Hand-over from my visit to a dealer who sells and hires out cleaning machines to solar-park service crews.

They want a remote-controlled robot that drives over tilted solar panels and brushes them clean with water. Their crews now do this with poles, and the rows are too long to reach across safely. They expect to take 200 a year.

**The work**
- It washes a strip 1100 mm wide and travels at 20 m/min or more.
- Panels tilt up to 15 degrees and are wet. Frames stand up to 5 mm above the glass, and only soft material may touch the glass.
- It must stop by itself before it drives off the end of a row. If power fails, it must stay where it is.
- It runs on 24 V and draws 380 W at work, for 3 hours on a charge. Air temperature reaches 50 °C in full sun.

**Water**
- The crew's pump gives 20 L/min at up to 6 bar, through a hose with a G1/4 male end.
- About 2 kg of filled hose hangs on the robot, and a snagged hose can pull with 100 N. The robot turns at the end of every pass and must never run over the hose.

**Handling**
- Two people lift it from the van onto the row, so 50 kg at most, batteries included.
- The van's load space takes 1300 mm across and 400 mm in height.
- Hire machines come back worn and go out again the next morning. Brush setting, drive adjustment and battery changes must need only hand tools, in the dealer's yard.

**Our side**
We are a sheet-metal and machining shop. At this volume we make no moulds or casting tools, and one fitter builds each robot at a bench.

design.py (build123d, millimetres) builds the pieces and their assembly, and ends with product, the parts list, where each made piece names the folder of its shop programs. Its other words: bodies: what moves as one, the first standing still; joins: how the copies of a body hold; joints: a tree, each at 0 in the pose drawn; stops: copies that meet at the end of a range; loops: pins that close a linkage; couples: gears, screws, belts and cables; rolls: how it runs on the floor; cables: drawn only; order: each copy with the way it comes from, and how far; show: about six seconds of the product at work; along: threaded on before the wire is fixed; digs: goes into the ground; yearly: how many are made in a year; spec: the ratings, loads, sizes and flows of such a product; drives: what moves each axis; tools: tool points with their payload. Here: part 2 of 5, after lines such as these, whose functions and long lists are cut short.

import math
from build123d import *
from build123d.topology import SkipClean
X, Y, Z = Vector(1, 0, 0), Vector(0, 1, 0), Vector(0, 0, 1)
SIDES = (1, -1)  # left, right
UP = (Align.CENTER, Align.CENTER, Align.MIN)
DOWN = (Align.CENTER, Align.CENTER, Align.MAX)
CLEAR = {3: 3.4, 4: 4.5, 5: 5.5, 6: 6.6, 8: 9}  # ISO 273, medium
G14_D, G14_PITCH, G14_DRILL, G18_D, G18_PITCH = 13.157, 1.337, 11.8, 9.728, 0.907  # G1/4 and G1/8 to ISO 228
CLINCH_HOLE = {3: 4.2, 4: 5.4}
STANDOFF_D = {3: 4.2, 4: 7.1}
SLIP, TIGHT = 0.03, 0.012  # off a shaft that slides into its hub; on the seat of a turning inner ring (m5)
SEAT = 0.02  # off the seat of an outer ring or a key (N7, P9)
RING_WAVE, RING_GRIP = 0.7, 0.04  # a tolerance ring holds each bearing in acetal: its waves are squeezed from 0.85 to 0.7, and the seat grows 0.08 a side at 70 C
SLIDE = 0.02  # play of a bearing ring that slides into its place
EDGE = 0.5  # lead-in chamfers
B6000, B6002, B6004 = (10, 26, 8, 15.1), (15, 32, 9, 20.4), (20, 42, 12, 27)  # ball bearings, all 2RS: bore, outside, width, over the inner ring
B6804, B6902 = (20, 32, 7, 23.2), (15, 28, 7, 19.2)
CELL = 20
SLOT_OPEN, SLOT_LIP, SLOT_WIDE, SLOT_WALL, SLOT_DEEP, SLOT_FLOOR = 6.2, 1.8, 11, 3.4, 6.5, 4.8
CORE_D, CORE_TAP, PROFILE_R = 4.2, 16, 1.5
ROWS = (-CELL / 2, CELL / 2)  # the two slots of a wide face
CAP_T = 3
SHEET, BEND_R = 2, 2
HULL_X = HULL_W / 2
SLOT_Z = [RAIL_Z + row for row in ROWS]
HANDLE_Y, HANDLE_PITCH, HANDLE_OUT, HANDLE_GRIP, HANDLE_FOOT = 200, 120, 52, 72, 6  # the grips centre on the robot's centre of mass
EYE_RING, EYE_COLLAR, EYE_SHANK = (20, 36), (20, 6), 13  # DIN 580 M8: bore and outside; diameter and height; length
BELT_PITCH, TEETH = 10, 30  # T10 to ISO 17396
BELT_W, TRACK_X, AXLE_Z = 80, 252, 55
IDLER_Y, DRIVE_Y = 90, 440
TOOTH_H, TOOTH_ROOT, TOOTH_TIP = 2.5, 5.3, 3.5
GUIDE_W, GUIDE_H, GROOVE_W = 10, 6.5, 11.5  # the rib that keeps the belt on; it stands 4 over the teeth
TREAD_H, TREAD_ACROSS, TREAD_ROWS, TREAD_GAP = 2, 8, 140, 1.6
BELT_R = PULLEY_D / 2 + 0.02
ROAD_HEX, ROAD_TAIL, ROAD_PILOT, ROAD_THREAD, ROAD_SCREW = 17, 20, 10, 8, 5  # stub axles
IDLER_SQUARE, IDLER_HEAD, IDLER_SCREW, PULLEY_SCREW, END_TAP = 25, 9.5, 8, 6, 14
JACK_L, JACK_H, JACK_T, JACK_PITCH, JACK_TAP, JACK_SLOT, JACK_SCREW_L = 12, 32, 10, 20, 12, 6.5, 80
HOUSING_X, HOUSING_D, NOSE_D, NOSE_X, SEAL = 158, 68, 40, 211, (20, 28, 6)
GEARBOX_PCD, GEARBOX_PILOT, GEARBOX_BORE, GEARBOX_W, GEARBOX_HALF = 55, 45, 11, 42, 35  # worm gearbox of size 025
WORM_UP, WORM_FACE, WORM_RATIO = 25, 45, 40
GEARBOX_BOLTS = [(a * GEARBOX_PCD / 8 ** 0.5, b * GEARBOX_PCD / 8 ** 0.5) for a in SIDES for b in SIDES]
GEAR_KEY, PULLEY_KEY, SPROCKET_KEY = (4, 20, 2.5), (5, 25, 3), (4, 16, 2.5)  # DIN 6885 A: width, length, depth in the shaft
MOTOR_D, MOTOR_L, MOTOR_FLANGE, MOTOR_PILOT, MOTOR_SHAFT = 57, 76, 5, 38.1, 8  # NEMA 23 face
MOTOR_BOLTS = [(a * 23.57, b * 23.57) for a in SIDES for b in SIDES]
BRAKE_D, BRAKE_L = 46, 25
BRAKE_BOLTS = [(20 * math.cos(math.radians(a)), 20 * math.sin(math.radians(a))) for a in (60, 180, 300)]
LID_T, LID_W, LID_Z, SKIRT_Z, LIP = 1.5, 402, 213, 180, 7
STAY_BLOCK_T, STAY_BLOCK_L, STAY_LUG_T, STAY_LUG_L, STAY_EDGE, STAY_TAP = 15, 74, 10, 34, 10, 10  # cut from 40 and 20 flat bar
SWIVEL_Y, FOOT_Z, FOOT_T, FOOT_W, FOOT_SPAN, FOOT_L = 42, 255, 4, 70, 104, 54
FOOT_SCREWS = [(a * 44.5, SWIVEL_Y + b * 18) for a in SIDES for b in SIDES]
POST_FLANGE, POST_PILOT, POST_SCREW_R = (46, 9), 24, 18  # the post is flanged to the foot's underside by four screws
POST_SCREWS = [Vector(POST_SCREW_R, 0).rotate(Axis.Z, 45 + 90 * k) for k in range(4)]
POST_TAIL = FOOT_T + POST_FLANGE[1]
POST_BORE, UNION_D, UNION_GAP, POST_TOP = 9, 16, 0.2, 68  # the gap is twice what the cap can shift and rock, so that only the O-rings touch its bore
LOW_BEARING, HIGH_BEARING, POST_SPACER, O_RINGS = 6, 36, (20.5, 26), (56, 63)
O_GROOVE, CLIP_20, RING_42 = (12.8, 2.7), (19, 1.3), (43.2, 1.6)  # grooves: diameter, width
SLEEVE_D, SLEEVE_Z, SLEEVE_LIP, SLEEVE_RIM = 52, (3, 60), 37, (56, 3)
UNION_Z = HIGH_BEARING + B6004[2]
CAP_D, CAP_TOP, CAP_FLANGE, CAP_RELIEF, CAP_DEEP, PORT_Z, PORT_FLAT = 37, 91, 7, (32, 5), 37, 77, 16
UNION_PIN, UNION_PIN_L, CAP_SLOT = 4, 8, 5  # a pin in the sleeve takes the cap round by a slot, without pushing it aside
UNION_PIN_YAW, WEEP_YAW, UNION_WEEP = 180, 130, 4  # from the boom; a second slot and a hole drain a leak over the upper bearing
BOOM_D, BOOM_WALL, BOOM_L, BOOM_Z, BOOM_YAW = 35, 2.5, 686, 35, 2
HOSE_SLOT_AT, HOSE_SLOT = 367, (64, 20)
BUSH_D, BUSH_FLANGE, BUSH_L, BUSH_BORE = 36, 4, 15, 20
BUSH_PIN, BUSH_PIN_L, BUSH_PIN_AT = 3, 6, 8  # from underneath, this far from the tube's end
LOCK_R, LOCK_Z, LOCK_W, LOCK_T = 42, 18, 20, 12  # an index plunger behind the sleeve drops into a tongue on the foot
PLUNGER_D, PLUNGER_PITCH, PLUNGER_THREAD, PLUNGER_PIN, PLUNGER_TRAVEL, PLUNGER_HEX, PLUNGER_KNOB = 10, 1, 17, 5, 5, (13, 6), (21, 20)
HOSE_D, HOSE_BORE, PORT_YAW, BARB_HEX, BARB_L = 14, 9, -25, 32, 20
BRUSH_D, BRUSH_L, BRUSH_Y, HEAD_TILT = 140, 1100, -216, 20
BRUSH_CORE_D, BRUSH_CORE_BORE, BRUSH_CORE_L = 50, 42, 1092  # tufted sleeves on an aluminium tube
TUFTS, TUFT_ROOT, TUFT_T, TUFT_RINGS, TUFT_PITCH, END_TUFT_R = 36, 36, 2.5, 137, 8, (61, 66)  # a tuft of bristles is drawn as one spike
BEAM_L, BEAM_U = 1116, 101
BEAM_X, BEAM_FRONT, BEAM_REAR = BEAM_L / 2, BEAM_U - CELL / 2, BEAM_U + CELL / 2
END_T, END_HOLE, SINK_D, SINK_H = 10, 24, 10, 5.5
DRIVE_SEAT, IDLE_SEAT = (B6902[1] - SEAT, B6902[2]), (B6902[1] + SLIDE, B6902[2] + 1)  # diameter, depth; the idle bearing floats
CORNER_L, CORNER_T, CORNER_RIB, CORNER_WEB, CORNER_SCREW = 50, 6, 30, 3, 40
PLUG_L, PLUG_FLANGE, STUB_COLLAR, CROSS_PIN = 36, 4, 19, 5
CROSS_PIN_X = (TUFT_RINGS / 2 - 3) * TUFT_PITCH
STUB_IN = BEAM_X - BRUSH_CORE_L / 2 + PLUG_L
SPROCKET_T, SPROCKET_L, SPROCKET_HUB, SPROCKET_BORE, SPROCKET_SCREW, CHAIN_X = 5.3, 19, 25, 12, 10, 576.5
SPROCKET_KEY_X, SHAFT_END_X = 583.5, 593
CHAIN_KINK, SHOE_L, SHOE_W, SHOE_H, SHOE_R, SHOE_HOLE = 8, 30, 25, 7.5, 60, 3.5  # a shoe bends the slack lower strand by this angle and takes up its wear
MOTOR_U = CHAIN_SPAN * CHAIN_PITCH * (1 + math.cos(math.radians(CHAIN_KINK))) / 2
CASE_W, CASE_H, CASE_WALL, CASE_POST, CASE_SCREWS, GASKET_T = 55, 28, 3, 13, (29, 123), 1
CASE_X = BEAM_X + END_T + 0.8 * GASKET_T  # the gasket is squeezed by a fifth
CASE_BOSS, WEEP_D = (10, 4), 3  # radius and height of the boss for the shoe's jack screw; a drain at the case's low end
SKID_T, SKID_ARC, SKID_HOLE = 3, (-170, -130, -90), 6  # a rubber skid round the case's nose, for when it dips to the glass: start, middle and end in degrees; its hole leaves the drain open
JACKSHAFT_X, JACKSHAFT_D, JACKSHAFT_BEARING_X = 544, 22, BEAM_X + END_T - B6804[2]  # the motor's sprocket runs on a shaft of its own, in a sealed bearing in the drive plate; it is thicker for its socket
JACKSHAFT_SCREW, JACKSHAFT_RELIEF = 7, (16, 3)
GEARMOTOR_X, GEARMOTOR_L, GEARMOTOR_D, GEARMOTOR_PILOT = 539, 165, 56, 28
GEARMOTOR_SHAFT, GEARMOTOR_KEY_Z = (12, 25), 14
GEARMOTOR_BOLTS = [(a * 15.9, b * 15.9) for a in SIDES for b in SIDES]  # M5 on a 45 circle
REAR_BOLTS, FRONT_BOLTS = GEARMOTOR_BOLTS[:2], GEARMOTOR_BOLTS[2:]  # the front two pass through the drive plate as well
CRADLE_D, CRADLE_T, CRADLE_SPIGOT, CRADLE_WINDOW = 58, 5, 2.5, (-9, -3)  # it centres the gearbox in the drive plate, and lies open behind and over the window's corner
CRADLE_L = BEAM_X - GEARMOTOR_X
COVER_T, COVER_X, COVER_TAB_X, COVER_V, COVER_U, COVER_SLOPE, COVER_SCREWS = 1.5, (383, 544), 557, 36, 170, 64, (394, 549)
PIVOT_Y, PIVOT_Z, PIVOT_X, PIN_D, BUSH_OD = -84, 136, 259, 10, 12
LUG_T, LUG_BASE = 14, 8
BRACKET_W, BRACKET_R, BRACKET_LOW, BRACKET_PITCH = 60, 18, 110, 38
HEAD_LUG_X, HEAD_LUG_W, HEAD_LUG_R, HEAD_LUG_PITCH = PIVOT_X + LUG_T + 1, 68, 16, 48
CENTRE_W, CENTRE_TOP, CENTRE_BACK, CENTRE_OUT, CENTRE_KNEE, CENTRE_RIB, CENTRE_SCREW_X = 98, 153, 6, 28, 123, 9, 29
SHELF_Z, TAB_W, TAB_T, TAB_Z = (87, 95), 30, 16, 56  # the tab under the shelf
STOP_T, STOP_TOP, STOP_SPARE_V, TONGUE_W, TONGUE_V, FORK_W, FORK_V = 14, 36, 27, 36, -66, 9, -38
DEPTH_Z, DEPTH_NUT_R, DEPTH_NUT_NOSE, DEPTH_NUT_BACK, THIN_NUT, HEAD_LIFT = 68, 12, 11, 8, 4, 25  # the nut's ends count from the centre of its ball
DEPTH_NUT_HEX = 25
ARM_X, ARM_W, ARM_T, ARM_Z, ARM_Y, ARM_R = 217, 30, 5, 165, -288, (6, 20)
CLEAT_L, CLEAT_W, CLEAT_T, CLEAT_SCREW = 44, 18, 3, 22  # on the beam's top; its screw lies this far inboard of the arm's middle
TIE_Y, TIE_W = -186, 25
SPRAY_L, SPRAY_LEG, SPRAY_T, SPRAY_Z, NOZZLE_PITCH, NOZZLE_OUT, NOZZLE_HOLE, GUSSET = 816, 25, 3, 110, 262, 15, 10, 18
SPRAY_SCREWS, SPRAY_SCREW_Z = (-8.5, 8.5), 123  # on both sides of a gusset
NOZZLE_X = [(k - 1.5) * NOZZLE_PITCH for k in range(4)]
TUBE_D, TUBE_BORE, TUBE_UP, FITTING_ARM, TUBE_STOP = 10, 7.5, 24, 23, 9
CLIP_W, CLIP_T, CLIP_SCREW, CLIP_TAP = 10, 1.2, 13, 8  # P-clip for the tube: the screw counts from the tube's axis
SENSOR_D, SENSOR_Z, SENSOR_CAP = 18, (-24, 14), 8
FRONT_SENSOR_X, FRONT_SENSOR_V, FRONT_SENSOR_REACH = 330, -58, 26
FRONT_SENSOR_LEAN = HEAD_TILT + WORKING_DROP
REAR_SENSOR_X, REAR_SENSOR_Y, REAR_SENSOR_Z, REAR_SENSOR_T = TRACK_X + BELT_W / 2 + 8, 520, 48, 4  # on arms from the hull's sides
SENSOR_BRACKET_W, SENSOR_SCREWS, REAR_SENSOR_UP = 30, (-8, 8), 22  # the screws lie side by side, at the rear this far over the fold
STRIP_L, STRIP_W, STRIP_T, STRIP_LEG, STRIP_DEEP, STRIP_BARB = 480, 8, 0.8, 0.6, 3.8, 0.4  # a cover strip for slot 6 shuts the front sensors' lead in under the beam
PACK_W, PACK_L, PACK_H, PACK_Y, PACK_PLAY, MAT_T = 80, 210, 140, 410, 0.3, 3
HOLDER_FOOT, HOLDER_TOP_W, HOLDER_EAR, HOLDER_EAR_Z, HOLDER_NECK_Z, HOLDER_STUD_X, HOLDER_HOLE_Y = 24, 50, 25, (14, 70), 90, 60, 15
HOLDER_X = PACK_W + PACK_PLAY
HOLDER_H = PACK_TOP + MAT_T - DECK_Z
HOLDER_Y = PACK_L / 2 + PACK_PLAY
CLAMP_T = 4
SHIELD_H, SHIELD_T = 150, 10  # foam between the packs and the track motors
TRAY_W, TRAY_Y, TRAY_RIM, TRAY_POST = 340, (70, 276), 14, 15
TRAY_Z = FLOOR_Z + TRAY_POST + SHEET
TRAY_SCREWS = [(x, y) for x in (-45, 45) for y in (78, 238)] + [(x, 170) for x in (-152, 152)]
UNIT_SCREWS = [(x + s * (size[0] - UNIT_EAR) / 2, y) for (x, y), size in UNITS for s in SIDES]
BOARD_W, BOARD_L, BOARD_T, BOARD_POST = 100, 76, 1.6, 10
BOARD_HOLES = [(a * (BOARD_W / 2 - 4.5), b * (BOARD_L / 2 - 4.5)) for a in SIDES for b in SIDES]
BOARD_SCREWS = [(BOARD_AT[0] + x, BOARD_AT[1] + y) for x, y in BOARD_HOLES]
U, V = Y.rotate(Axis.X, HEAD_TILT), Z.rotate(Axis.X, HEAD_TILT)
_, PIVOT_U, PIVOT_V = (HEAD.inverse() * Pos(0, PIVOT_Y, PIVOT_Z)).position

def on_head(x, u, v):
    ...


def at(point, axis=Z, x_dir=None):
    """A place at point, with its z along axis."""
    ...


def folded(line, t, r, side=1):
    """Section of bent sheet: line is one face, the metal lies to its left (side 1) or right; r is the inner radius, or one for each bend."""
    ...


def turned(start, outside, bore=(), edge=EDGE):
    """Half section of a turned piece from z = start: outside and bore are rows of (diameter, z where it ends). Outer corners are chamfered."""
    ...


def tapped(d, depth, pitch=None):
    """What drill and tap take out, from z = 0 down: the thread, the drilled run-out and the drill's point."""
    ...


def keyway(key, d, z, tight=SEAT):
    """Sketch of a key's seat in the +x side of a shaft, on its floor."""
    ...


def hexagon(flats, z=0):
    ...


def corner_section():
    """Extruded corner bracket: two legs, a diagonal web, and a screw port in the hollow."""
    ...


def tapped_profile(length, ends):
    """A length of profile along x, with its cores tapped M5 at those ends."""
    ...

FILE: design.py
def make_stay_lug():
    """Welded to the outside of the channel's leg; the gas spring's rear eye lies on the x axis."""
    with BuildPart() as lug:
        with Locations((0, 0, -STAY_EDGE)):
            Box(STAY_LUG_T, 2 * STAY_EDGE, STAY_LUG_L, align=(Align.MAX, Align.CENTER, Align.MIN))
        with Locations(at((0, 0, 0), X)):
            Hole(5 / 2)
    return lug.part


def make_battery_holder():
    """An end wall for both packs, which stand at -y: a foot, two ears, and a neck that rises between the packs' sockets to a flange for the clamp."""
    ear, wall_x, neck = HOLDER_X + SHEET, HOLDER_X - BEND_R - SHEET, HOLDER_NECK_Z
    with BuildPart() as holder:
        extrude(Plane.YZ * folded([(HOLDER_FOOT, 0), (0, 0), (0, HOLDER_EAR_Z[0])], SHEET, BEND_R, -1), amount=wall_x, both=True)
        extrude(Plane.YZ * folded([(0, neck), (0, HOLDER_H), (HOLDER_FOOT, HOLDER_H)], SHEET, BEND_R, -1), amount=HOLDER_TOP_W / 2, both=True)
        ears = folded([(-ear, -HOLDER_EAR), (-ear, SHEET), (ear, SHEET), (ear, -HOLDER_EAR)], SHEET, BEND_R, -1)
        extrude(Plane.XY.offset(HOLDER_EAR_Z[0]) * ears, amount=HOLDER_EAR_Z[1] - HOLDER_EAR_Z[0], dir=Z)
        with BuildSketch(Plane.XZ):
            Polygon((-wall_x, HOLDER_EAR_Z[1]), (wall_x, HOLDER_EAR_Z[1]), (HOLDER_TOP_W / 2, neck), (-HOLDER_TOP_W / 2, neck), align=None)
        extrude(amount=SHEET, dir=Y)
        with Locations(*[(s * HOLDER_STUD_X, HOLDER_HOLE_Y, 0) for s in SIDES]):
            Hole(CLEAR[5] / 2, 2 * SHEET)
        with Locations((0, HOLDER_HOLE_Y, HOLDER_H)):
            Hole(5 / 2, 2 * SHEET)
    return holder.part


def make_battery_clamp():
    with BuildPart() as clamp:
        with BuildSketch():
            RectangleRounded(HOLDER_TOP_W, 2 * (HOLDER_Y + HOLDER_FOOT + 2), 8)
            with Locations(*[(0, s * (HOLDER_Y + HOLDER_HOLE_Y)) for s in SIDES]):
                Circle(6 / 2, mode=Mode.SUBTRACT)
        extrude(amount=CLAMP_T)
    return clamp.part


def pad(width, t):
    with BuildPart() as part:
        with BuildSketch():
            RectangleRounded(width, PACK_L - 10, 5)
        extrude(amount=t)
    return part.part


def make_battery_mat():
    return pad(2 * PACK_W - 10, MAT_T)


def make_clamp_pad():
    """Foam, a quarter of which the clamp squeezes."""
    return pad(HOLDER_TOP_W - 4, MAT_T + 1)


def make_heat_shield():
    with BuildPart() as shield:
        with BuildSketch():
            RectangleRounded(SHIELD_H, PACK_L, 5)
        extrude(amount=SHIELD_T)
    return shield.part


def make_tray():
    x, low = TRAY_W / 2, TRAY_Z - SHEET
    with BuildPart() as tray:
        rims = folded([(-x, low + TRAY_RIM), (-x, low), (x, low), (x, low + TRAY_RIM)], SHEET, BEND_R)
        extrude(Plane.XZ.offset(-TRAY_Y[0]) * rims, amount=TRAY_Y[1] - TRAY_Y[0], dir=Y)
        for d, places in ((CLEAR[4], TRAY_SCREWS), (CLINCH_HOLE[4], UNIT_SCREWS), (STANDOFF_D[3], BOARD_SCREWS)):
            with Locations(*[(a, b, low) for a, b in places]):
                Hole(d / 2, 2 * SHEET)
    return tray.part


def make_controller_board():
    with BuildPart() as board:
        with BuildSketch():
            Rectangle(BOARD_W, BOARD_L)
            with Locations(*BOARD_HOLES):
                Circle(3.2 / 2, mode=Mode.SUBTRACT)
        extrude(amount=BOARD_T)
    return board.part


def sensor_bracket(t, reach, up, lean=0):
    """z = 0 is the underside of the shelf that the sensor stands in. The leg rises from y = 0 and leans over the shelf; its screws lie up from the fold."""
    leg = Rot(-lean, 0, 0)
    top = (leg * Pos(0, 0, up + 8)).position
    with BuildPart() as bracket:
        extrude(Plane.YZ * folded([(top.Y, top.Z), (0, 0), (reach + SENSOR_BRACKET_W / 2, 0)], t, t), amount=SENSOR_BRACKET_W / 2, both=True)
        fillet(bracket.edges().filter_by(Axis.Z).group_by(Axis.Y)[-1], 8)
        with Locations(*[leg * at((x, 0, up), Y) for x in SENSOR_SCREWS]):
            Hole(CLEAR[5] / 2, 2 * t)
        with Locations((0, reach, 0)):
            Hole(SENSOR_D / 2 + 0.15, 2 * t)
    return bracket.part


def make_front_sensor_bracket():
    """Hangs from the lower slot in the beam's back, and reaches forward under the beam."""
    return sensor_bracket(SHEET, FRONT_SENSOR_REACH, ROWS[0] - FRONT_SENSOR_V, FRONT_SENSOR_LEAN)


def make_rear_sensor_bracket():
    return sensor_bracket(REAR_SENSOR_T, REAR_SENSOR_X - HULL_X, REAR_SENSOR_UP)


# ================================================================ boom
def make_boom_foot():
    """z = 0 is its top."""
    x, low = FOOT_W / 2, LID_Z - FOOT_Z + FOOT_T
    half = [(-FOOT_SPAN / 2, low), (-x, low), (-x, 0)]
    with BuildPart() as foot:
        extrude(Plane.XZ * folded(half + [(-a, b) for a, b in half[::-1]], FOOT_T, FOOT_T, -1), amount=FOOT_L / 2, both=True)
        fillet(foot.edges().filter_by(Axis.Z).filter_by(lambda e: abs(e.center().X) > FOOT_SPAN / 2 - 0.1), 5)
        with BuildSketch():  # the tongue for the boom's lock
            with Locations((0, -LOCK_R / 2)):
                SlotCenterToCenter(LOCK_R, LOCK_W, rotation=90)
        extrude(amount=-FOOT_T)
        Hole(POST_PILOT / 2 + 0.15, 2 * FOOT_T)
        with Locations(*POST_SCREWS):
            Hole(5 / 2, 2 * FOOT_T)
        with Locations((0, -LOCK_R, 0), *[(a, b - SWIVEL_Y, low) for a, b in FOOT_SCREWS]):
            Hole(CLEAR[5] / 2, 2 * FOOT_T)
    return foot.part


POST_PORT = 10
POST_GROOVES = [(*CLIP_20, UNION_Z), *[(*O_GROOVE, z - O_GROOVE[1] / 2) for z in O_RINGS]]  # diameter, width, from z


def make_swivel_post():
    """Hollow, with G1/4 in its flange; the inner rings slide on, and its top is the spindle of the rotary union."""
    d = B6004[0]
    outside = [(POST_FLANGE[0], -FOOT_T), (POST_PILOT, LOW_BEARING), (d - SLIDE, UNION_Z + 3), (UNION_D - 2 * UNION_GAP, POST_TOP)]
    with BuildPart() as post:
        revolve(turned(-POST_TAIL, outside, [(POST_BORE, POST_TOP)]), axis=Axis.Z)
        for floor, width, z in POST_GROOVES:
            revolve(turned(z, [(d + 1, z + width)], [(floor, z + width)], 0), axis=Axis.Z, mode=Mode.SUBTRACT)
        with Locations(at((0, 0, -POST_TAIL), -Z)):
            add(tapped(G14_D, POST_PORT, G14_PITCH), mode=Mode.SUBTRACT)
        with Locations(*POST_SCREWS):
            Hole(CLEAR[5] / 2)
    return post.part


UNION_PIN_AT, WEEP_AT = (Rot(0, 0, yaw) * at((SLEEVE_D / 2, 0, UNION_Z + up), X) for yaw, up in ((UNION_PIN_YAW, CAP_RELIEF[1] / 2), (WEEP_YAW, UNION_WEEP / 2)))


def make_swivel_sleeve(seat=B6004[1] - SEAT):
    """The seat is bored to size once the tube is welded on."""
    rim, high = SLEEVE_RIM
    with BuildPart() as sleeve:
        revolve(turned(SLEEVE_Z[0], [(rim, SLEEVE_Z[0] + high), (SLEEVE_D, SLEEVE_Z[1])], [(SLEEVE_LIP, LOW_BEARING), (seat, SLEEVE_Z[1])]), axis=Axis.Z)
        with Locations((0, 0, UNION_Z + CAP_FLANGE)):
            Cylinder(RING_42[0] / 2, RING_42[1], align=UP, mode=Mode.SUBTRACT)
        for place, d in ((UNION_PIN_AT, UNION_PIN), (WEEP_AT, UNION_WEEP)):
            with Locations(place):
                Hole(d / 2, 8)
    return sleeve.part


def lock_lug_outline():
    with BuildSketch() as outline:
        with Locations((-LOCK_R / 2, 0)):
            SlotCenterToCenter(LOCK_R, LOCK_W)
        Circle(SLEEVE_D / 2, mode=Mode.SUBTRACT)
    return outline.sketch


def make_lock_lug():
    """Coped to the back of the sleeve, whose axis is z; z = 0 takes the plunger's hexagon."""
    with BuildPart() as lug:
        extrude(lock_lug_outline(), amount=LOCK_T, dir=-Z)
        with Locations((-LOCK_R, 0)):
            Hole(PLUNGER_D / 2)
    return lug.part


SWIVEL_GAP = HIGH_BEARING - LOW_BEARING - B6004[2]


def make_swivel_spacer():
    """Between the outer rings."""
    with BuildPart() as spacer:
        revolve(turned(0, [(B6004[1] - 0.1, SWIVEL_GAP)], [(SLEEVE_LIP, SWIVEL_GAP)]), axis=Axis.Z)
    return spacer.part


def make_post_spacer():
    """Between the inner rings."""
    bore, outside = POST_SPACER
    with BuildPart() as spacer:
        revolve(turned(0, [(outside, SWIVEL_GAP)], [(bore, SWIVEL_GAP)]), axis=Axis.Z)
    return spacer.part


CAP_SLOTS = [yaw - PORT_YAW for yaw in (UNION_PIN_YAW, WEEP_YAW)]


def make_union_cap():
    """z = 0 stands on the upper bearing; the hose port looks along x."""
    top, port = CAP_TOP - UNION_Z, PORT_Z - UNION_Z
    with BuildPart() as cap:
        revolve(turned(0, [(B6004[1] - 0.1, CAP_FLANGE), (CAP_D, top)], [CAP_RELIEF, (UNION_D, CAP_DEEP), (0, top)]), axis=Axis.Z)
        with Locations(at((PORT_FLAT, 0, port), X)):
            Cylinder(20 / 2, 5, align=UP, mode=Mode.SUBTRACT)
            Hole(G14_D / 2, PORT_FLAT - 2)
        with Locations(*[Rot(0, 0, yaw) for yaw in CAP_SLOTS]):
            Box(B6004[1], CAP_SLOT, CAP_RELIEF[1], align=(Align.MIN, Align.CENTER, Align.MIN), mode=Mode.SUBTRACT)
    return cap.part


def make_boom_tube():
    """Along x from the swivel's axis; its root is coped to the sleeve."""
    with BuildPart() as tube:
        with BuildSketch(Plane.YZ):
            Circle(BOOM_D / 2)
            Circle(BOOM_D / 2 - BOOM_WALL, mode=Mode.SUBTRACT)
        extrude(amount=BOOM_L)
        Cylinder(SLEEVE_D / 2, 2 * BOOM_D, mode=Mode.SUBTRACT)
        with BuildSketch():
            with Locations((HOSE_SLOT_AT, 0)):
                SlotOverall(*HOSE_SLOT)
        extrude(amount=BOOM_D, mode=Mode.SUBTRACT)
        with Locations((BOOM_L - BUSH_PIN_AT, 0, -BOOM_D / 2)):
            Hole(BUSH_PIN / 2, 2 * BOOM_WALL)
    return tube.part


def make_boom_bush():
    with BuildPart() as bush:
        revolve(turned(-BUSH_L, [(BOOM_D - 2 * BOOM_WALL - 0.2, 0), (BUSH_D, BUSH_FLANGE)], [(BUSH_BORE, BUSH_FLANGE)], 1), axis=Axis.Z)
        with Locations(at((-BOOM_D / 2, 0, -BUSH_PIN_AT), X)):
            Hole(BUSH_PIN / 2, BOOM_D / 2)
    return bush.part


# ================================================================ head mount
def lug_outline(reach, radius, low, high):
    """Side view of a T bracket: the pin at the origin, the foot's back at x = reach."""
    upper, lower = Vector(reach - LUG_BASE - 3, high), Vector(reach - LUG_BASE, low)
    tips = [corner.normalized().rotate(Axis.Z, turn * math.degrees(math.acos(radius / corner.length))) * radius for corner, turn in ((upper, 1), (lower, -1))]
    with BuildSketch() as outline:
        with BuildLine():
            Polyline(tips[1], lower, (reach, low), (reach, high), upper, tips[0])
            ThreePointArc(tips[0], (-radius, 0), tips[1])
        make_face()
        if high < radius:
            fillet(outline.vertices().sort_by_distance(upper)[0], 9)
    return outline.sketch


def t_bracket(reach, radius, low, high, width, bore, screws):
    """A lug on a foot; the pin runs along z."""
    with BuildPart() as bracket:
        extrude(lug_outline(reach, radius, low, high), amount=LUG_T / 2, both=True)
        with Locations((reach, low, 0)):
            Box(LUG_BASE, high - low, width, align=(Align.MAX, Align.MIN, Align.CENTER))
        with Locations((0, 0, LUG_T / 2), at((0, 0, -LUG_T / 2), -Z)):
            CounterSinkHole(bore / 2, bore / 2 + EDGE, LUG_T, 90)
        with Locations(*[at((reach, y, z), X) for y, z in screws]):
            Hole(CLEAR[5] / 2, LUG_BASE + 1)
    return bracket.part


PIVOT_BRACKET = (-CELL - PIVOT_Y, BRACKET_R, BRACKET_LOW - PIVOT_Z, BRACKET_R, BRACKET_W, BUSH_OD, [(z - PIVOT_Z, k * BRACKET_PITCH / 2) for k in SIDES for z in SLOT_Z])
HEAD_LUG = (PIVOT_U - BEAM_REAR, HEAD_LUG_R, -CELL - PIVOT_V, CELL - PIVOT_V, HEAD_LUG_W, PIN_D + 0.1, [(row - PIVOT_V, k * HEAD_LUG_PITCH / 2) for k in SIDES for row in ROWS])


def make_pivot_bracket():
    return t_bracket(*PIVOT_BRACKET)


def make_head_lug():
    return t_bracket(*HEAD_LUG)


def centre_outline():
    x, tab = CENTRE_W / 2, TAB_W / 2
    with BuildSketch() as outline:
        Polygon((-x, CENTRE_TOP), (-x, SHELF_Z[0]), (-tab, SHELF_Z[0]), (-tab, TAB_Z), (tab, TAB_Z), (tab, SHELF_Z[0]), (x, SHELF_Z[0]), (x, CENTRE_TOP), align=None)
        fillet(outline.vertices().filter_by(lambda v: abs(v.X) < tab + 1), 7)
    return outline.sketch


CENTRE_SCREWS = [(s * CENTRE_SCREW_X, z) for s in SIDES for z in SLOT_Z]
CENTRE_POCKET_R = 7


def make_centre_bracket():
    """Drawn on its back: y is the height over the floor, z points forward."""
    with BuildPart() as bracket:
        extrude(centre_outline(), amount=CENTRE_OUT, dir=Z)
        with BuildSketch(Plane.XY.offset(CENTRE_BACK)):  # between the ribs
            with Locations((0, SHELF_Z[1])):
                RectangleRounded(CENTRE_W - 2 * CENTRE_RIB, 100, CENTRE_POCKET_R, align=(Align.CENTER, Align.MIN))
        extrude(amount=CENTRE_OUT, mode=Mode.SUBTRACT)
        with BuildSketch(Plane.YZ):  # the ribs' slope, and the step down to the tab
            Polygon((CENTRE_KNEE, CENTRE_OUT), (CENTRE_TOP, CENTRE_BACK + 1), (CENTRE_TOP, CENTRE_OUT), align=None)
            with Locations((SHELF_Z[0], TAB_T)):
                Rectangle(40, CENTRE_OUT, align=(Align.MAX, Align.MIN))
        extrude(amount=CENTRE_W, both=True, mode=Mode.SUBTRACT)
        with Locations(*CENTRE_SCREWS):
            Hole(CLEAR[5] / 2)
        with Locations((0, DEPTH_Z)):
            Hole(8 / 2)
    return bracket.part


def stop_outline():
    x, tongue = CENTRE_W / 2, TONGUE_W / 2
    with BuildSketch() as outline:
        Polygon((-x, STOP_TOP), (-x, -CELL), (-tongue, -CELL), (-tongue, TONGUE_V), (tongue, TONGUE_V), (tongue, -CELL), (x, -CELL), (x, STOP_TOP), align=None)
        fillet(outline.vertices().filter_by(lambda v: abs(v.X) < tongue + 1), 6)
        with Locations((0, FORK_V - 20)):
            SlotCenterToCenter(40, FORK_W, rotation=90, mode=Mode.SUBTRACT)
    return outline.sketch


STOP_SCREWS = [(s * CENTRE_SCREW_X, row) for s in SIDES for row in ROWS]
STOP_HOLES = STOP_SCREWS + [(s * CENTRE_SCREW_X, STOP_SPARE_V) for s in SIDES]
STOP_CLIP_AT = (-CLIP_SCREW, STOP_TOP, STOP_T / 2)


def make_stop_plate():
    """Its forked tongue drops over the depth bolt, between the bolt's head and the depth nut. Its y is the head's v."""
    with BuildPart() as plate:
        extrude(stop_outline(), amount=STOP_T, dir=Z)
        with Locations(*STOP_HOLES):
            Hole(CLEAR[5] / 2)
        with Locations(at(STOP_CLIP_AT, Y)):
            add(tapped(4, CLIP_TAP), mode=Mode.SUBTRACT)
    return plate.part


def make_depth_nut():
    """Sets how deep the bristles press. From hexagon bar; z = 0 is the centre of its ball nose."""
    nose, outside = (math.sqrt(DEPTH_NUT_R ** 2 - DEPTH_NUT_NOSE ** 2), DEPTH_NUT_NOSE), 2 * DEPTH_NUT_R
    with BuildPart() as nut:
        with BuildSketch(Plane.XZ):
            with BuildLine():
                Polyline(nose, (8 / 2, DEPTH_NUT_NOSE), (8 / 2, -DEPTH_NUT_BACK), (outside, -DEPTH_NUT_BACK), (outside, 0), (DEPTH_NUT_R, 0))
                RadiusArc((DEPTH_NUT_R, 0), nose, -DEPTH_NUT_R)
            make_face()
        revolve(axis=Axis.Z)
        extrude(hexagon(DEPTH_NUT_HEX), amount=outside, both=True, mode=Mode.INTERSECT)
    return nut.part


# ================================================================ head; plates are drawn with x along u, y along v and z outward
def make_beam():
    return tapped_profile(BEAM_L, SIDES)


def idle_outline():
    with BuildSketch() as outline:
        Circle(CELL)
        Rectangle(BEAM_REAR, 2 * CELL, align=(Align.MIN, Align.CENTER))
        fillet(outline.vertices().group_by(Axis.X)[-1], EDGE)
    return outline.sketch


def case_outline(inset=0):
    with BuildSketch() as outline:
        with Locations((MOTOR_U / 2, 0)):
            SlotCenterToCenter(MOTOR_U, CASE_W - 2 * inset)
    return outline.sketch


END_SCREWS = [(u, row) for u in (BEAM_U, BEAM_FRONT - CORNER_SCREW) for row in ROWS]


def end_plate(outline, seat):
    with BuildPart() as plate:
        extrude(outline, amount=END_T, dir=Z)
        with Locations(at((0, 0, 0), -Z)):
            CounterBoreHole(END_HOLE / 2, seat[0] / 2, seat[1])
            CounterSinkHole(END_HOLE / 2, B6902[1] / 2 + EDGE, counter_sink_angle=90)
        with Locations(*[(u, v, END_T) for u, v in END_SCREWS]):
            CounterBoreHole(CLEAR[5] / 2, SINK_D / 2, SINK_H)
    return plate.part


def make_idle_plate():
    return end_plate(idle_outline(), IDLE_SEAT)


JACKSHAFT_SEAT = B6804[1] + SLIDE  # one bore centres the cradle's spigot and the jackshaft's bearing, which floats, as the gearbox locates the shaft
CRADLE_SCREWS = [(MOTOR_U + a, b) for a, b in FRONT_BOLTS]


def make_drive_plate():
    with BuildPart() as plate:
        add(end_plate(case_outline(), DRIVE_SEAT))
        with Locations(at((MOTOR_U, 0, 0), -Z)):
            CounterSinkHole(JACKSHAFT_SEAT / 2, B6804[1] / 2 + EDGE, counter_sink_angle=90)
        with Locations(*[(u, v, END_T) for u, v in CRADLE_SCREWS]):
            CounterBoreHole(CLEAR[5] / 2, SINK_D / 2, SINK_H)
        with Locations(*[(u, 0) for u in CASE_SCREWS]):
            Hole(4 / 2)
    return plate.part


def make_corner_bracket():
    """The leg along x lies on the beam, the leg along y on the end plate."""
    with BuildPart() as bracket:
        extrude(corner_section(), amount=CELL, both=True)
        with Locations(*[at((CORNER_SCREW, 0, row), Y) for row in ROWS]):
            Hole(CLEAR[5] / 2, CORNER_T + 1)
        with Locations(*[at((0, CORNER_SCREW, row), X) for row in ROWS]):
            Hole(5 / 2, CORNER_T + 1)
    return bracket.part


CASE_SINK = (8, 4.5)
CASE_JACK = at((MOTOR_U / 2, -CASE_W / 2, CHAIN_X - CASE_X), -Y)
CASE_WEEP = Rot(0, 0, -HEAD_TILT) * at((0, -CASE_W / 2, CASE_H / 2), -Y)


def case_hollow():
    """Leaves two posts for the screws, and a boss on the lower wall."""
    radius, high = CASE_BOSS
    wall = CASE_WALL - CASE_W / 2
    with BuildSketch() as hollow:
        add(case_outline(CASE_WALL))
        with Locations((MOTOR_U / 2, wall + high - radius)):
            Circle(radius, mode=Mode.SUBTRACT)
        fillet(hollow.vertices().sort_by_distance((MOTOR_U / 2, wall, 0))[:2], radius)
        with Locations(*[(u, 0) for u in CASE_SCREWS]):
            Circle(CASE_POST / 2, mode=Mode.SUBTRACT)
    return hollow.sketch


def make_chain_case():
    """z = 0 is its rim."""
    with BuildPart() as case:
        extrude(case_outline(), amount=CASE_H, dir=Z)
        chamfer(case.faces().sort_by(Axis.Z)[-1].edges(), 1)
        extrude(case_hollow(), amount=CASE_H - CASE_WALL, dir=Z, mode=Mode.SUBTRACT)
        with Locations(*[(u, 0, CASE_H) for u in CASE_SCREWS]):
            CounterBoreHole(CLEAR[4] / 2, CASE_SINK[0] / 2, CASE_SINK[1])
        for place, d in ((CASE_JACK, 5), (CASE_WEEP, WEEP_D)):
            with Locations(place):
                Hole(d / 2, 3 * CASE_WALL)
    return case.part


def make_case_skid():
    """Wraps the case's low nose; z = 0 lies at the case's rim."""
    r = CASE_W / 2
    with BuildPart() as skid:
        with BuildSketch():
            Circle(r + SKID_T)
            Circle(r, mode=Mode.SUBTRACT)
            Polygon(Vector(), *[Vector(2 * r, 0).rotate(Axis.Z, a) for a in SKID_ARC], align=None, mode=Mode.INTERSECT)
        extrude(amount=CASE_H - 1, dir=Z)  # up to the case's chamfer
        with Locations(CASE_WEEP):
            Cylinder(SKID_HOLE / 2, 4 * SKID_T, mode=Mode.SUBTRACT)
    return skid.part


def shoe_outline():
    with BuildSketch() as outline:
        Rectangle(SHOE_L, SHOE_H, align=(Align.CENTER, Align.MIN))
        with Locations((0, SHOE_H - SHOE_R)):
            Circle(SHOE_R, mode=Mode.INTERSECT)
    return outline.sketch


SHOE_JACK_Z = CHAIN_X - CASE_X + 0.4  # the shoe is guided between the drive plate and the case's face


def make_chain_shoe():
    """The chain's plates slide over its crown; y = 0 is its underside, where the jack screw enters."""
    with BuildPart() as shoe:
        extrude(shoe_outline(), amount=SHOE_W, dir=Z)
        with Locations(at((0, 0, SHOE_JACK_Z), -Y)):
            Hole(5.1 / 2, SHOE_HOLE)
    return shoe.part


def make_case_gasket():
    with BuildPart() as gasket:
        with BuildSketch():
            add(case_outline())
            add(case_outline(CASE_WALL), mode=Mode.SUBTRACT)
            with Locations(*[(u, 0) for u in CASE_SCREWS]):  # bridges under the case's posts
                Rectangle(CASE_POST, CASE_W - CASE_WALL)
                Circle(CLEAR[4] / 2, mode=Mode.SUBTRACT)
        extrude(amount=GASKET_T)
    return gasket.part

def cradle_window():
    with BuildSketch() as window:
        with Locations(CRADLE_WINDOW):
            RectangleRounded(0.8 * CRADLE_D, 0.8 * CRADLE_D, 7, align=Align.MIN)
    return window.sketch


def make_motor_cradle():
    """z = 0 is the gearbox's face. Its bore takes the gearbox's pilot and its spigot enters the drive plate; a key reaches the jackshaft's screw through the window."""
    top = CRADLE_L + CRADLE_SPIGOT
    with BuildPart() as cradle:
        revolve(turned(0, [(CRADLE_D, CRADLE_L), (B6804[1], top)], [(GEARMOTOR_PILOT + SLIDE, top)]), axis=Axis.Z)
        extrude(Plane.XY.offset(CRADLE_T) * cradle_window(), amount=top, dir=Z, mode=Mode.SUBTRACT)
        with Locations(*GEARMOTOR_BOLTS):
            Hole(CLEAR[5] / 2)
        with Locations((*REAR_BOLTS[1], CRADLE_T)):
            Cylinder(SINK_D / 2, top, align=UP, mode=Mode.SUBTRACT)
    return cradle.part


def make_motor_cover():
    """In the head's frame."""
    top, slope = CELL + COVER_T, math.radians(COVER_SLOPE)
    line = [(BEAM_FRONT + 1, top), (BEAM_REAR + 1, top), (BEAM_REAR + 1, COVER_V), (COVER_U, COVER_V), (COVER_U + 55 * math.cos(slope), COVER_V - 55 * math.sin(slope))]
    with BuildPart() as cover:
        extrude(Plane.YZ.offset(COVER_X[0]) * folded(line, COVER_T, COVER_T, -1), amount=COVER_X[1] - COVER_X[0], dir=X)
        with Locations((COVER_X[1], BEAM_FRONT + 1, CELL)):  # the flange runs on to the drive plate
            Box(COVER_TAB_X - COVER_X[1], CELL - 3.5, COVER_T, align=Align.MIN)
        with Locations(*[(x, BEAM_U, CELL) for x in COVER_SCREWS]):
            Hole(CLEAR[5] / 2, 2 * COVER_T)
    return cover.part


JACKSHAFT_DEEP, JACKSHAFT_KEYWAY = GEARMOTOR_X + GEARMOTOR_SHAFT[1] + 0.5 - JACKSHAFT_X, GEARMOTOR_SHAFT[0] / 2 + 1.8


def make_jackshaft():
    """z = 0 is the mouth of its keyed socket, which takes the gearmotor's shaft; the keyway runs out in a relief."""
    outside = [(JACKSHAFT_D, JACKSHAFT_BEARING_X), (B6804[0] + TIGHT, JACKSHAFT_BEARING_X + B6804[2] + 1), (B6804[0] - 2, CHAIN_X - SPROCKET_T / 2), (SPROCKET_BORE - SLIP, SHAFT_END_X)]
    relief, width = JACKSHAFT_RELIEF
    with BuildPart() as shaft:
        revolve(turned(0, [(d, x - JACKSHAFT_X) for d, x in outside], [(GEARMOTOR_SHAFT[0], JACKSHAFT_DEEP), (0, SHAFT_END_X - JACKSHAFT_X)]), axis=Axis.Z)
        with Locations((0, 0, JACKSHAFT_DEEP)):
            Cylinder(relief / 2, width, align=DOWN, mode=Mode.SUBTRACT)
        Box(JACKSHAFT_KEYWAY, SPROCKET_KEY[0], JACKSHAFT_DEEP, align=(Align.MIN, Align.CENTER, Align.MIN), mode=Mode.SUBTRACT)
        extrude(keyway(SPROCKET_KEY, SPROCKET_BORE, SPROCKET_KEY_X - JACKSHAFT_X), amount=SPROCKET_BORE, dir=X, mode=Mode.SUBTRACT)
        with Locations(at((-JACKSHAFT_D / 2, 0, JACKSHAFT_SCREW), -X)):
            Hole(4 / 2, JACKSHAFT_D / 2)
    return shaft.part


PLUG_PIN_Z = CROSS_PIN_X - BRUSH_CORE_L / 2


def make_brush_plug():
    """z = 0 is the end of the roller's core."""
    with BuildPart() as plug:
        revolve(turned(-PLUG_L, [(BRUSH_CORE_BORE - SLIP, 0), (BRUSH_CORE_D, PLUG_FLANGE)], [(B6902[0], PLUG_FLANGE)]), axis=Axis.Z)
        with Locations(at((0, 0, PLUG_PIN_Z), X)):
            Hole(CROSS_PIN / 2)
    return plug.part


def stub(rows):
    """z = 0 is the shoulder for the bearing."""
    collar = BRUSH_CORE_L / 2 + PLUG_FLANGE - BEAM_X
    with BuildPart() as shaft:
        revolve(turned(-STUB_IN, [(B6902[0] - SLIP, collar), (STUB_COLLAR, 0), *rows]), axis=Axis.Z)
        with Locations(at((0, 0, CROSS_PIN_X - BEAM_X), X)):
            Hole(CROSS_PIN / 2)
    return shaft.part


def make_idle_stub():
    return stub([(B6902[0] + TIGHT, B6902[2] + 1)])


def make_drive_stub():
    with BuildPart() as shaft:
        add(stub([(B6902[0] + TIGHT, CHAIN_X - SPROCKET_T / 2 - BEAM_X), (SPROCKET_BORE - SLIP, SHAFT_END_X - BEAM_X)]))
        extrude(keyway(SPROCKET_KEY, SPROCKET_BORE, SPROCKET_KEY_X - BEAM_X), amount=SPROCKET_BORE, dir=X, mode=Mode.SUBTRACT)
    return shaft.part


def make_spray_arm():
    """In the robot's frame: up from the back of the beam, level over the roller, and down to the spray rail."""
    foot = on_head(0, BEAM_REAR + ARM_T, -CELL)
    knee = foot + V * ((ARM_Z - foot.Z) / V.Z)
    with BuildPart() as arm:
        extrude(Plane.YZ * folded([(foot.Y, foot.Z), (knee.Y, ARM_Z), (ARM_Y, ARM_Z), (ARM_Y, SPRAY_Z)], ARM_T, ARM_R), amount=ARM_W / 2, both=True)
        with Locations(*[at(on_head(0, BEAM_REAR, row), U) for row in ROWS]):
            Hole(CLEAR[5] / 2, 2 * ARM_T)
        with Locations(*[at((x, ARM_Y, SPRAY_SCREW_Z), Y) for x in SPRAY_SCREWS]):
            Hole(5 / 2, 2 * ARM_T)
    return arm.part


def make_arm_cleat():
    """Welded to the front of an arm, it sets the spray bar's height on the beam. The origin is its screw's; it runs out along x, and the arm stands at +y."""
    with BuildPart() as cleat:
        with BuildSketch():
            with Locations((CLEAT_SCREW + ARM_W / 2, CELL / 2)):
                RectangleRounded(CLEAT_L, CLEAT_W, 2, align=Align.MAX)
            Circle(CLEAR[5] / 2, mode=Mode.SUBTRACT)
        extrude(amount=CLEAT_T)
    return cleat.part


TIE_L = 2 * ARM_X - ARM_W


def make_spray_tie():
    with BuildPart() as tie:
        Box(TIE_L, TIE_W, ARM_T)
        with Locations((CLIP_SCREW, 0)):
            Hole(4 / 2)
    return tie.part


SPRAY_HOLES = [(s * ARM_X + x, SPRAY_SCREW_Z) for s in SIDES for x in SPRAY_SCREWS]


def make_spray_rail():
    """Equal angle along x, its heel on the axis."""
    with BuildPart() as rail:
        with BuildSketch(Plane.YZ):
            Rectangle(SPRAY_LEG, SPRAY_T, align=Align.MIN)
            Rectangle(SPRAY_T, SPRAY_LEG, align=Align.MIN)
        extrude(amount=SPRAY_L / 2, both=True)
        with Locations(*[(x, NOZZLE_OUT, 0) for x in NOZZLE_X]):
            Hole(NOZZLE_HOLE / 2, 2 * SPRAY_T)
        with Locations(*[at((x, 0, z - SPRAY_Z), Y) for x, z in SPRAY_HOLES]):
            Hole(CLEAR[5] / 2, 2 * SPRAY_T)
    return rail.part


def make_spray_gusset():
    with BuildPart() as gusset:
        with BuildSketch():
            Polygon((3, 0), (GUSSET, 0), (GUSSET, 3), (3, GUSSET), (0, GUSSET), (0, 3), align=None)
        extrude(amount=SPRAY_T)
    return gusset.part


# ================================================================ standard parts
HEADS = {"ISO4762": {3: (5.5, 3, 2.5), 4: (7, 4, 3), 5: (8.5, 5, 4), 6: (10, 6, 5)}, "ISO7380": {3: (5.7, 1.65, 2), 4: (7.6, 2.2, 2.5), 5: (9.5, 2.75, 3), 6: (10.5, 3.3, 4), 8: (14, 4.4, 5)},
         "ISO10642": {4: (8.96, 2.48, 2.5), 5: (11.2, 3.1, 3)}, "ISO4017": {5: (8, 3.5, 0), 8: (13, 5.3, 0)}, "ISO4026": {4: (4, 0, 2), 5: (5, 0, 2.5)}}  # across, high, key
NUTS = {4: (7, 3.2, 5), 5: (8, 4.7, 6.2), 8: (13, 6.8, 9.2)}  # across flats, high, high with a nylon insert
SCREWS = {"Rail screw": ("ISO4762", 5, 14), "Crossbar screw": ("ISO4762", 5, 30), "Hull bolt": ("ISO4762", 5, 30), "Handle screw": ("ISO4762", 5, 12),
          "Bracket screw": ("ISO4762", 5, 14), "Centre screw": ("ISO4762", 5, 12), "Depth bolt": ("ISO4017", 8, 120),
          "Take-up screw": ("ISO10642", 5, 25), "Idler screw": ("ISO7380", IDLER_SCREW, 16), "Jackshaft screw": ("ISO4026", 4, 5),
          "Jack screw": ("ISO4762", 5, JACK_SCREW_L),  # the standard's head, with the thread run up to it
          "Jack block screw": ("ISO4762", 5, 10), "Road wheel screw": ("ISO7380", ROAD_SCREW, 12), "Pulley screw": ("ISO7380", PULLEY_SCREW, 12),
          "Housing screw": ("ISO4762", 6, 55), "Track motor screw": ("ISO4762", 4, 12), "Brake screw": ("ISO4762", 3, 30),
          "Tray screw": ("ISO7380", 4, 8), "Unit screw": ("ISO4762", 4, 10), "Board screw": ("ISO7380", 3, 6), "Rear sensor screw": ("ISO4762", 5, 14),
          "Hinge screw": ("ISO10642", 4, 10), "Latch screw": ("ISO7380", 3, 6), "Foot screw": ("ISO4762", 5, 12), "Backing screw": ("ISO4762", 5, 10), "Post screw": ("ISO4762", 5, 14),
          "Stop plate screw": ("ISO4762", 5, 20), "Lug screw": ("ISO4762", 5, 14), "Arm screw": ("ISO4762", 5, 12), "Front sensor screw": ("ISO4762", 5, 8),
          "Cleat screw": ("ISO7380", 5, 8), "Spray rail screw": ("ISO4762", 5, 8), "Clip screw": ("ISO7380", 4, 8),
          "Corner screw": ("ISO4762", 5, 12), "End plate screw": ("ISO4762", 5, 16), "Corner plate screw": ("ISO4762", 5, 10), "Gearmotor screw": ("ISO4762", 5, 12),
          "Cradle screw": ("ISO4762", 5, 30), "Chain jack screw": ("ISO4017", 5, 25), "Cover screw": ("ISO4762", 5, 8), "Sprocket screw": ("ISO4026", 5, 5), "Case screw": ("ISO4762", 4, 30)}


def make_screw(name):
    standard, d, length = SCREWS[name]
    across, high, key = HEADS[standard][d]
    head, top = {"ISO4762": ([(0, high), (0.45 * across, high), (across / 2, 0.9 * high), (across / 2, 0), (d / 2, 0)], high),
                 "ISO7380": ([(0, high), (0.24 * across, high), (0.42 * across, 0.55 * high), (across / 2, 0.15 * high), (across / 2, 0), (d / 2, 0)], high),
                 "ISO10642": ([(0, 0), (across / 2, 0), (d / 2, -high)], 0)}.get(standard, ([(0, 0), (d / 2, 0)], 0))
    with BuildPart() as screw:
        with BuildSketch(Plane.XZ):
            Polygon(*head, (d / 2, 0.12 * d - length), (0.38 * d, -length), (0, -length), align=None)
        revolve(axis=Axis.Z)
        if key:
            extrude(hexagon(key, top), amount=0.55 * (high or d), dir=-Z, mode=Mode.SUBTRACT)
        else:
            extrude(hexagon(across), amount=high, dir=Z)
    return screw.part


def make_hex_nut(d, flats, high, insert=0):
    with BuildPart() as nut:
        extrude(hexagon(flats), amount=high, dir=Z)
        if insert:
            Cylinder(0.46 * flats, insert, align=UP)
        Hole(d / 2)
    return nut.part


def make_nut(d):
    return make_hex_nut(d, *NUTS[d][:2])


def make_lock_nut(d):
    return make_hex_nut(d, *NUTS[d])


def make_ring(bore, outside, high, edge=0):
    """Washers, spacers, standoffs and bearing rings."""
    with BuildPart() as ring:
        revolve(turned(0, [(outside, high)], [(bore, high)], edge), axis=Axis.Z)
    return ring.part


def make_inner_ring(bearing):
    return make_ring(bearing[0], bearing[3], bearing[2], 0.3)


def make_outer_ring(bearing):
    """With its two seals, which lie below the faces."""
    _, outside, width, inner = bearing
    land = outside - 0.3 * (outside - inner)
    with BuildPart() as ring:
        revolve(turned(0, [(outside, width)], [(land, 0.4), (inner + 0.06, width - 0.4), (land, width)], 0.3), axis=Axis.Z)
    return ring.part


def make_turned(start, outside, bore=(), edge=0):
    with BuildPart() as part:
        revolve(turned(start, outside, bore, edge), axis=Axis.Z)
    return part.part


def make_clinch_nut(d, body, high=2):
    return make_turned(-0.9, [(CLINCH_HOLE[d], 0), (body, high)], [(d, high)])


def make_slot_nut(d=5):
    """z = 0 is the profile's face; the slot runs along x."""
    half = [(2.9, -0.5), (2.9, -SLOT_LIP), (4.8, -SLOT_LIP), (4.8, -3.6), (3, -5.5)]
    with BuildPart() as nut:
        with BuildSketch(Plane.YZ):
            Polygon(*half[::-1], *[(-a, b) for a, b in half], align=None)
        extrude(amount=5, both=True)
        Hole(d / 2)
    return nut.part


def make_key(key):
    """Lies as its seat does, with its underside on x = 0."""
    with BuildPart() as part:
        extrude(keyway(key, 2 * key[2], 0, tight=0), amount=key[0], dir=X)
    return part.part


def make_circlip(bore, outside, t, gap):
    with BuildPart() as clip:
        add(make_ring(bore, outside, t))
        Box(outside, gap, t, align=(Align.MIN, Align.CENTER, Align.MIN), mode=Mode.SUBTRACT)
    return clip.part


def make_tolerance_ring(bearing):
    """A slit band of waved spring strip; it is drawn as the room that its waves fill."""
    _, d, width, _ = bearing
    return make_circlip(d - 2 * RING_GRIP, d + 2 * (RING_WAVE + RING_GRIP), width, 1)


def make_eye_bolt():
    """z = 0 is the underside of its collar; the ring lies in the xz plane."""
    (bore, outside), (collar, high) = EYE_RING, EYE_COLLAR
    wire = (outside - bore) / 2
    with BuildPart() as eye:
        revolve(turned(-EYE_SHANK, [(8, 0), (collar, high / 2)]), axis=Axis.Z)
        with Locations((0, 0, high / 2)):
            Cone(collar / 2 - 1, wire / 4, high / 2, align=UP)
        with Locations(at((0, 0, outside / 2), Y)):
            Torus((outside - wire) / 2, wire / 2)
    return eye.part


CLIP_AXIS, CLIP_TOP = CLIP_T + TUBE_D / 2, 2 * CLIP_T + 0.2


def make_p_clip(d, screw):
    """z = 0 is the face that it is screwed to; the tube or lead runs along y, and the hole lies at x = screw."""
    r, end = CLIP_T + d / 2, screw + CLIP_W / 2
    with BuildPart() as clip:
        with BuildSketch(Plane.XZ):
            with Locations((0, r)):
                Circle(r)
            Rectangle(end, CLIP_TOP, align=Align.MIN)
            with Locations((0, r)):
                Circle(d / 2, mode=Mode.SUBTRACT)
            with Locations((0, CLIP_T)):
                Rectangle(end, CLIP_TOP - 2 * CLIP_T, align=Align.MIN, mode=Mode.SUBTRACT)
        extrude(amount=CLIP_W / 2, both=True)
        fillet(clip.edges().filter_by(Axis.Z).group_by(Axis.X)[-1], 0.4 * CLIP_W)
        with Locations((screw, 0)):
            Hole(4.4 / 2)
    return clip.part


def make_slot_cover():
    """z = 0 is the profile's face; the slot runs along x. Its barbs catch behind the slot's lips."""
    leg, inside = SLOT_OPEN / 2, SLOT_OPEN / 2 - STRIP_LEG
    half = [(STRIP_W / 2, STRIP_T), (STRIP_W / 2, 0), (leg, 0), (leg, -SLOT_LIP), (leg + STRIP_BARB, -SLOT_LIP), (inside, -STRIP_DEEP), (inside, 0)]
    with BuildPart() as cover:
        with BuildSketch(Plane.YZ):
            Polygon(*half[::-1], *[(-a, b) for a, b in half], align=None)
        extrude(amount=STRIP_L / 2, both=True)
    return cover.part


def make_o_ring(bore):
    """Of 2 mm cord."""
    with BuildPart() as ring:
        Torus(bore / 2 + 1, 1)
    return ring.part


def make_shaft_seal():
    bore, outside, width = SEAL
    with BuildPart() as seal:
        add(make_ring(bore, outside, width, 0.3))
        revolve(turned(0, [(outside - 2.6, width - 1.5)], [(bore + 2.6, width - 1.5)], 0), axis=Axis.Z, mode=Mode.SUBTRACT)
    return seal.part


def make_end_cap():
    with BuildPart() as cap:
        with BuildSketch():
            RectangleRounded(2 * CELL, CELL, PROFILE_R)
        extrude(amount=CAP_T)
        chamfer(cap.faces().sort_by(Axis.Z)[-1].edges(), 1)
        with Locations(*[(row, 0) for row in ROWS]):
            Cylinder(CORE_D / 2 + 0.045, 6, align=DOWN)
    return cap.part


def make_gland(d, flats, high, cable):
    with BuildPart() as gland:
        revolve(turned(-8, [(d, 0), (flats - 3.5, 6), (flats + 1, high - 5), (flats - 2, high)]), axis=Axis.Z)
        extrude(hexagon(flats), amount=3.5, dir=Z)
        Hole(cable / 2)
    return gland.part


def make_vent():
    with BuildPart() as vent:
        revolve(turned(-8, [(16, 0), (18, 9)]), axis=Axis.Z)
        extrude(hexagon(19), amount=3.5, dir=Z)
        with Locations((0, 0, -8)):
            Hole(9 / 2, 14)
    return vent.part


# ================================================================ bought units: running gear
def make_handle():
    """Bridge handle: z = 0 lies on the rail, the grip runs along x."""
    foot, grip, out = HANDLE_PITCH / 2 - 3, HANDLE_GRIP / 2, HANDLE_OUT - 6.5
    with BuildPart() as handle:
        with BuildLine():
            path = FilletPolyline((-foot - 4, 0, -9), (-grip, 0, out), (grip, 0, out), (foot + 4, 0, -9), radius=16)
        with BuildSketch(Plane(path @ 0, x_dir=Y, z_dir=path % 0)):
            RectangleRounded(19, 13, 6)
        sweep(path=path)
        split(bisect_by=Plane.XY)
        with Locations(*[(s * HANDLE_PITCH / 2, 0, 0) for s in SIDES]):
            Cylinder(9, HANDLE_FOOT, align=UP)
        with Locations(*[(s * HANDLE_PITCH / 2, 0, HANDLE_FOOT) for s in SIDES]):
            Cylinder(5.2, HANDLE_OUT, align=UP, mode=Mode.SUBTRACT)
            Hole(CLEAR[5] / 2)
    return handle.part


def round_the_belt(share, radius):
    """A place on the belt, a share of the way round its pitch line: z outward, x along the run. The idler's axis is y."""
    span, wrap = DRIVE_Y - IDLER_Y, TEETH * BELT_PITCH / 2
    half, s = divmod(share * 2 * (span + wrap), span + wrap)
    return Pos(span / 2, 0, 0) * Rot(0, 180 * half, 0) * Pos(min(s, span) - span / 2, 0, 0) * Rot(0, 180 * max(s - span, 0) / wrap, 0) * Pos(0, 0, radius)


BELT_TEETH = 2 * (DRIVE_Y - IDLER_Y) // BELT_PITCH + TEETH


def make_track_belt():
    span, back, cell = DRIVE_Y - IDLER_Y, AXLE_Z - TREAD_H, BELT_W / TREAD_ACROSS
    along = BELT_TEETH * BELT_PITCH / TREAD_ROWS
    with BuildPart() as tooth:
        with BuildSketch(Plane.XZ):
            Polygon((-TOOTH_ROOT / 2, 0.3), (-TOOTH_TIP / 2, -TOOTH_H), (TOOTH_TIP / 2, -TOOTH_H), (TOOTH_ROOT / 2, 0.3), align=None)
        extrude(amount=BELT_W / 2 - 1, both=True)
    with BuildPart() as diamond:
        with BuildSketch(Plane.XY.offset(-0.5)):
            Polygon((along - TREAD_GAP, 0), (0, cell / 2 - TREAD_GAP * 0.7), (TREAD_GAP - along, 0), (0, TREAD_GAP * 0.7 - cell / 2), align=None)
        extrude(amount=TREAD_H + 0.5)
    with BuildPart() as belt:
        for outer, inner, width in ((back, BELT_R, BELT_W), (back, BELT_R - GUIDE_H, GUIDE_W)):
            with BuildSketch(Plane.XZ):
                with Locations((span / 2, 0)):
                    SlotCenterToCenter(span, 2 * outer)
                    SlotCenterToCenter(span, 2 * inner, mode=Mode.SUBTRACT)
            extrude(amount=width / 2, both=True)
    teeth = [round_the_belt(k / BELT_TEETH, BELT_R) * tooth.part for k in range(BELT_TEETH)]
    tread = [round_the_belt(row / TREAD_ROWS, back) * Pos(0, (k + 0.5 + row % 2 / 2) * cell - BELT_W / 2, 0) * diamond.part for row in range(TREAD_ROWS) for k in range(TREAD_ACROSS - row % 2)]
    with SkipClean():
        return belt.part.fuse(*teeth, *tread)


def make_gearbox_housing():
    """The output runs along z, the worm along y at x = WORM_UP; the motor stands at -y. Both sides have a pilot and tapped holes."""
    with BuildPart() as box:
        with BuildSketch():
            with Locations((6.5, 0)):
                RectangleRounded(2 * GEARBOX_HALF + 13, 2 * GEARBOX_HALF, 8)
        extrude(amount=GEARBOX_W / 2, both=True)
        Cylinder(GEARBOX_PILOT / 2 - 0.02, GEARBOX_W + 4)
        with BuildSketch(Plane((WORM_UP, -WORM_FACE, 0), x_dir=X, z_dir=Y)):
            RectangleRounded(MOTOR_D, MOTOR_D, 4)
        extrude(amount=WORM_FACE - GEARBOX_HALF)
        Cylinder(19.5, 16, mode=Mode.SUBTRACT)
        Hole(20.1 / 2)
        with Locations(at((WORM_UP, -WORM_FACE, 0), -Y)):
            CounterBoreHole(14.1 / 2, MOTOR_PILOT / 2, 2.5, 70)
            with Locations(*MOTOR_BOLTS):
                Hole(4 / 2, 10)
        with Locations(*[(a, b, s * GEARBOX_W / 2) for a, b in GEARBOX_BOLTS for s in SIDES]):
            Hole(6 / 2, 11)
    return box.part


def make_worm_wheel():
    """With its hollow output shaft; the teeth aren't drawn."""
    with BuildPart() as wheel:
        revolve(turned(-23, [(20, -7), (35, 7), (20, 23)], [(GEARBOX_BORE, 23)]), axis=Axis.Z)
        Box(GEARBOX_BORE / 2 + 1.8, GEAR_KEY[0], 50, align=(Align.MIN, Align.CENTER, Align.CENTER), mode=Mode.SUBTRACT)
    return wheel.part


def flatted(start, end, play=0):
    """Motor shaft with its flat."""
    with BuildPart() as shaft:
        with BuildSketch(Plane.XY.offset(start)):
            Circle(MOTOR_SHAFT / 2 + play)
            with Locations((MOTOR_SHAFT / 2 - 0.5 + play, 0)):
                Rectangle(2, MOTOR_SHAFT, align=(Align.MIN, Align.CENTER), mode=Mode.SUBTRACT)
        extrude(amount=end - start)
    return shaft.part


def make_worm():
    """z = 0 is the motor's face, as for the motor and its rotor."""
    with BuildPart() as worm:
        revolve(turned(3, [(14, 69.9)]), axis=Axis.Z)
        add(flatted(3, 22, 0.01), mode=Mode.SUBTRACT)
    return worm.part


def make_track_motor():
    with BuildPart() as motor:
        with BuildSketch():
            RectangleRounded(MOTOR_D, MOTOR_D, 4)
            with Locations(*MOTOR_BOLTS):
                Circle(CLEAR[4] / 2, mode=Mode.SUBTRACT)
        extrude(amount=-MOTOR_FLANGE)
        revolve(turned(-MOTOR_L, [(MOTOR_D - 1, 0), (MOTOR_PILOT - 0.04, 1.6)]), axis=Axis.Z)
        with Locations((MOTOR_D / 2 - 2, 0, 14 - MOTOR_L)):  # socket for phases and Hall sensors
            Box(12, 18, 14)
        revolve(turned(-MOTOR_L, [(MOTOR_SHAFT + 0.06, 9.9 - MOTOR_L), (28, -9.9), (MOTOR_SHAFT + 0.06, 2)], edge=0), axis=Axis.Z, mode=Mode.SUBTRACT)
        with Locations(*[(a, b, -MOTOR_L) for a, b in BRAKE_BOLTS]):
            Hole(3 / 2, 7)
    return motor.part


def make_track_rotor():
    with BuildPart() as rotor:
        revolve(turned(-MOTOR_L, [(MOTOR_SHAFT, 10 - MOTOR_L), (27, -10), (MOTOR_SHAFT, 3)], edge=0), axis=Axis.Z)
        add(flatted(3, 21))
        add(flatted(-MOTOR_L - 10, -MOTOR_L))
    return rotor.part


def make_brake():
    """Coil, springs and armature; z = 0 lies on the motor's back."""
    with BuildPart() as brake:
        revolve(turned(0, [(BRAKE_D, BRAKE_L)], [(34, 4.1), (13, BRAKE_L)]), axis=Axis.Z)
        with Locations((BRAKE_D / 2, 0, 16)):
            Box(8, 10, 8)
        with Locations(*BRAKE_BOLTS):
            Hole(3.2 / 2)
    return brake.part


def make_brake_disc():
    with BuildPart() as disc:
        revolve(turned(0.05, [(33, 4.05), (12, 9)], edge=0), axis=Axis.Z)
        add(flatted(0, 10, 0.01), mode=Mode.SUBTRACT)
    return disc.part


# ================================================================ bought units: head
def tuft_ring(radius):
    with BuildPart() as ring:
        with BuildSketch():
            Polygon(*[Vector(TUFT_ROOT if k % 2 else radius, 0).rotate(Axis.Z, 180 * k / TUFTS) for k in range(2 * TUFTS)], align=None)
            Circle(BRUSH_CORE_D / 2, mode=Mode.SUBTRACT)
        extrude(amount=TUFT_T / 2, both=True)
    return ring.part.solid()


def make_roller_brush():
    """Along z. The tufts stand in a spiral, and those at the ends are shorter."""
    with BuildPart() as core:
        add(make_ring(BRUSH_CORE_BORE, BRUSH_CORE_D, BRUSH_CORE_L).moved(Pos(0, 0, -BRUSH_CORE_L / 2)))
        with Locations(*[at((0, 0, s * CROSS_PIN_X), X) for s in SIDES]):
            Hole(CROSS_PIN / 2)
    ends = [tuft_ring(radius) for radius in END_TUFT_R]
    rings = ends + [tuft_ring(BRUSH_D / 2)] * (TUFT_RINGS - 2 * len(ends)) + ends[::-1]
    with SkipClean():
        return core.part.fuse(*[ring.moved(Location((0, 0, (k + 0.5 - TUFT_RINGS / 2) * TUFT_PITCH), 0.4 * (k % 5) * 360 / TUFTS)) for k, ring in enumerate(rings)], glue=True)


GEARMOTOR_CAP = 12


def make_gearmotor():
    """z = 0 is the gearbox's face."""
    with BuildPart() as motor:
        revolve(turned(GEARMOTOR_CAP - GEARMOTOR_L, [(GEARMOTOR_D + 1, -58), (GEARMOTOR_D - 3, -55), (GEARMOTOR_D, 0), (GEARMOTOR_PILOT, 2.5)]), axis=Axis.Z)
        revolve(turned(-20.1, [(24.1, -9.9), (GEARMOTOR_SHAFT[0] + 0.04, 3)], edge=0), axis=Axis.Z, mode=Mode.SUBTRACT)
        with Locations(*GEARMOTOR_BOLTS):
            Hole(5 / 2, 10)
    return motor.part
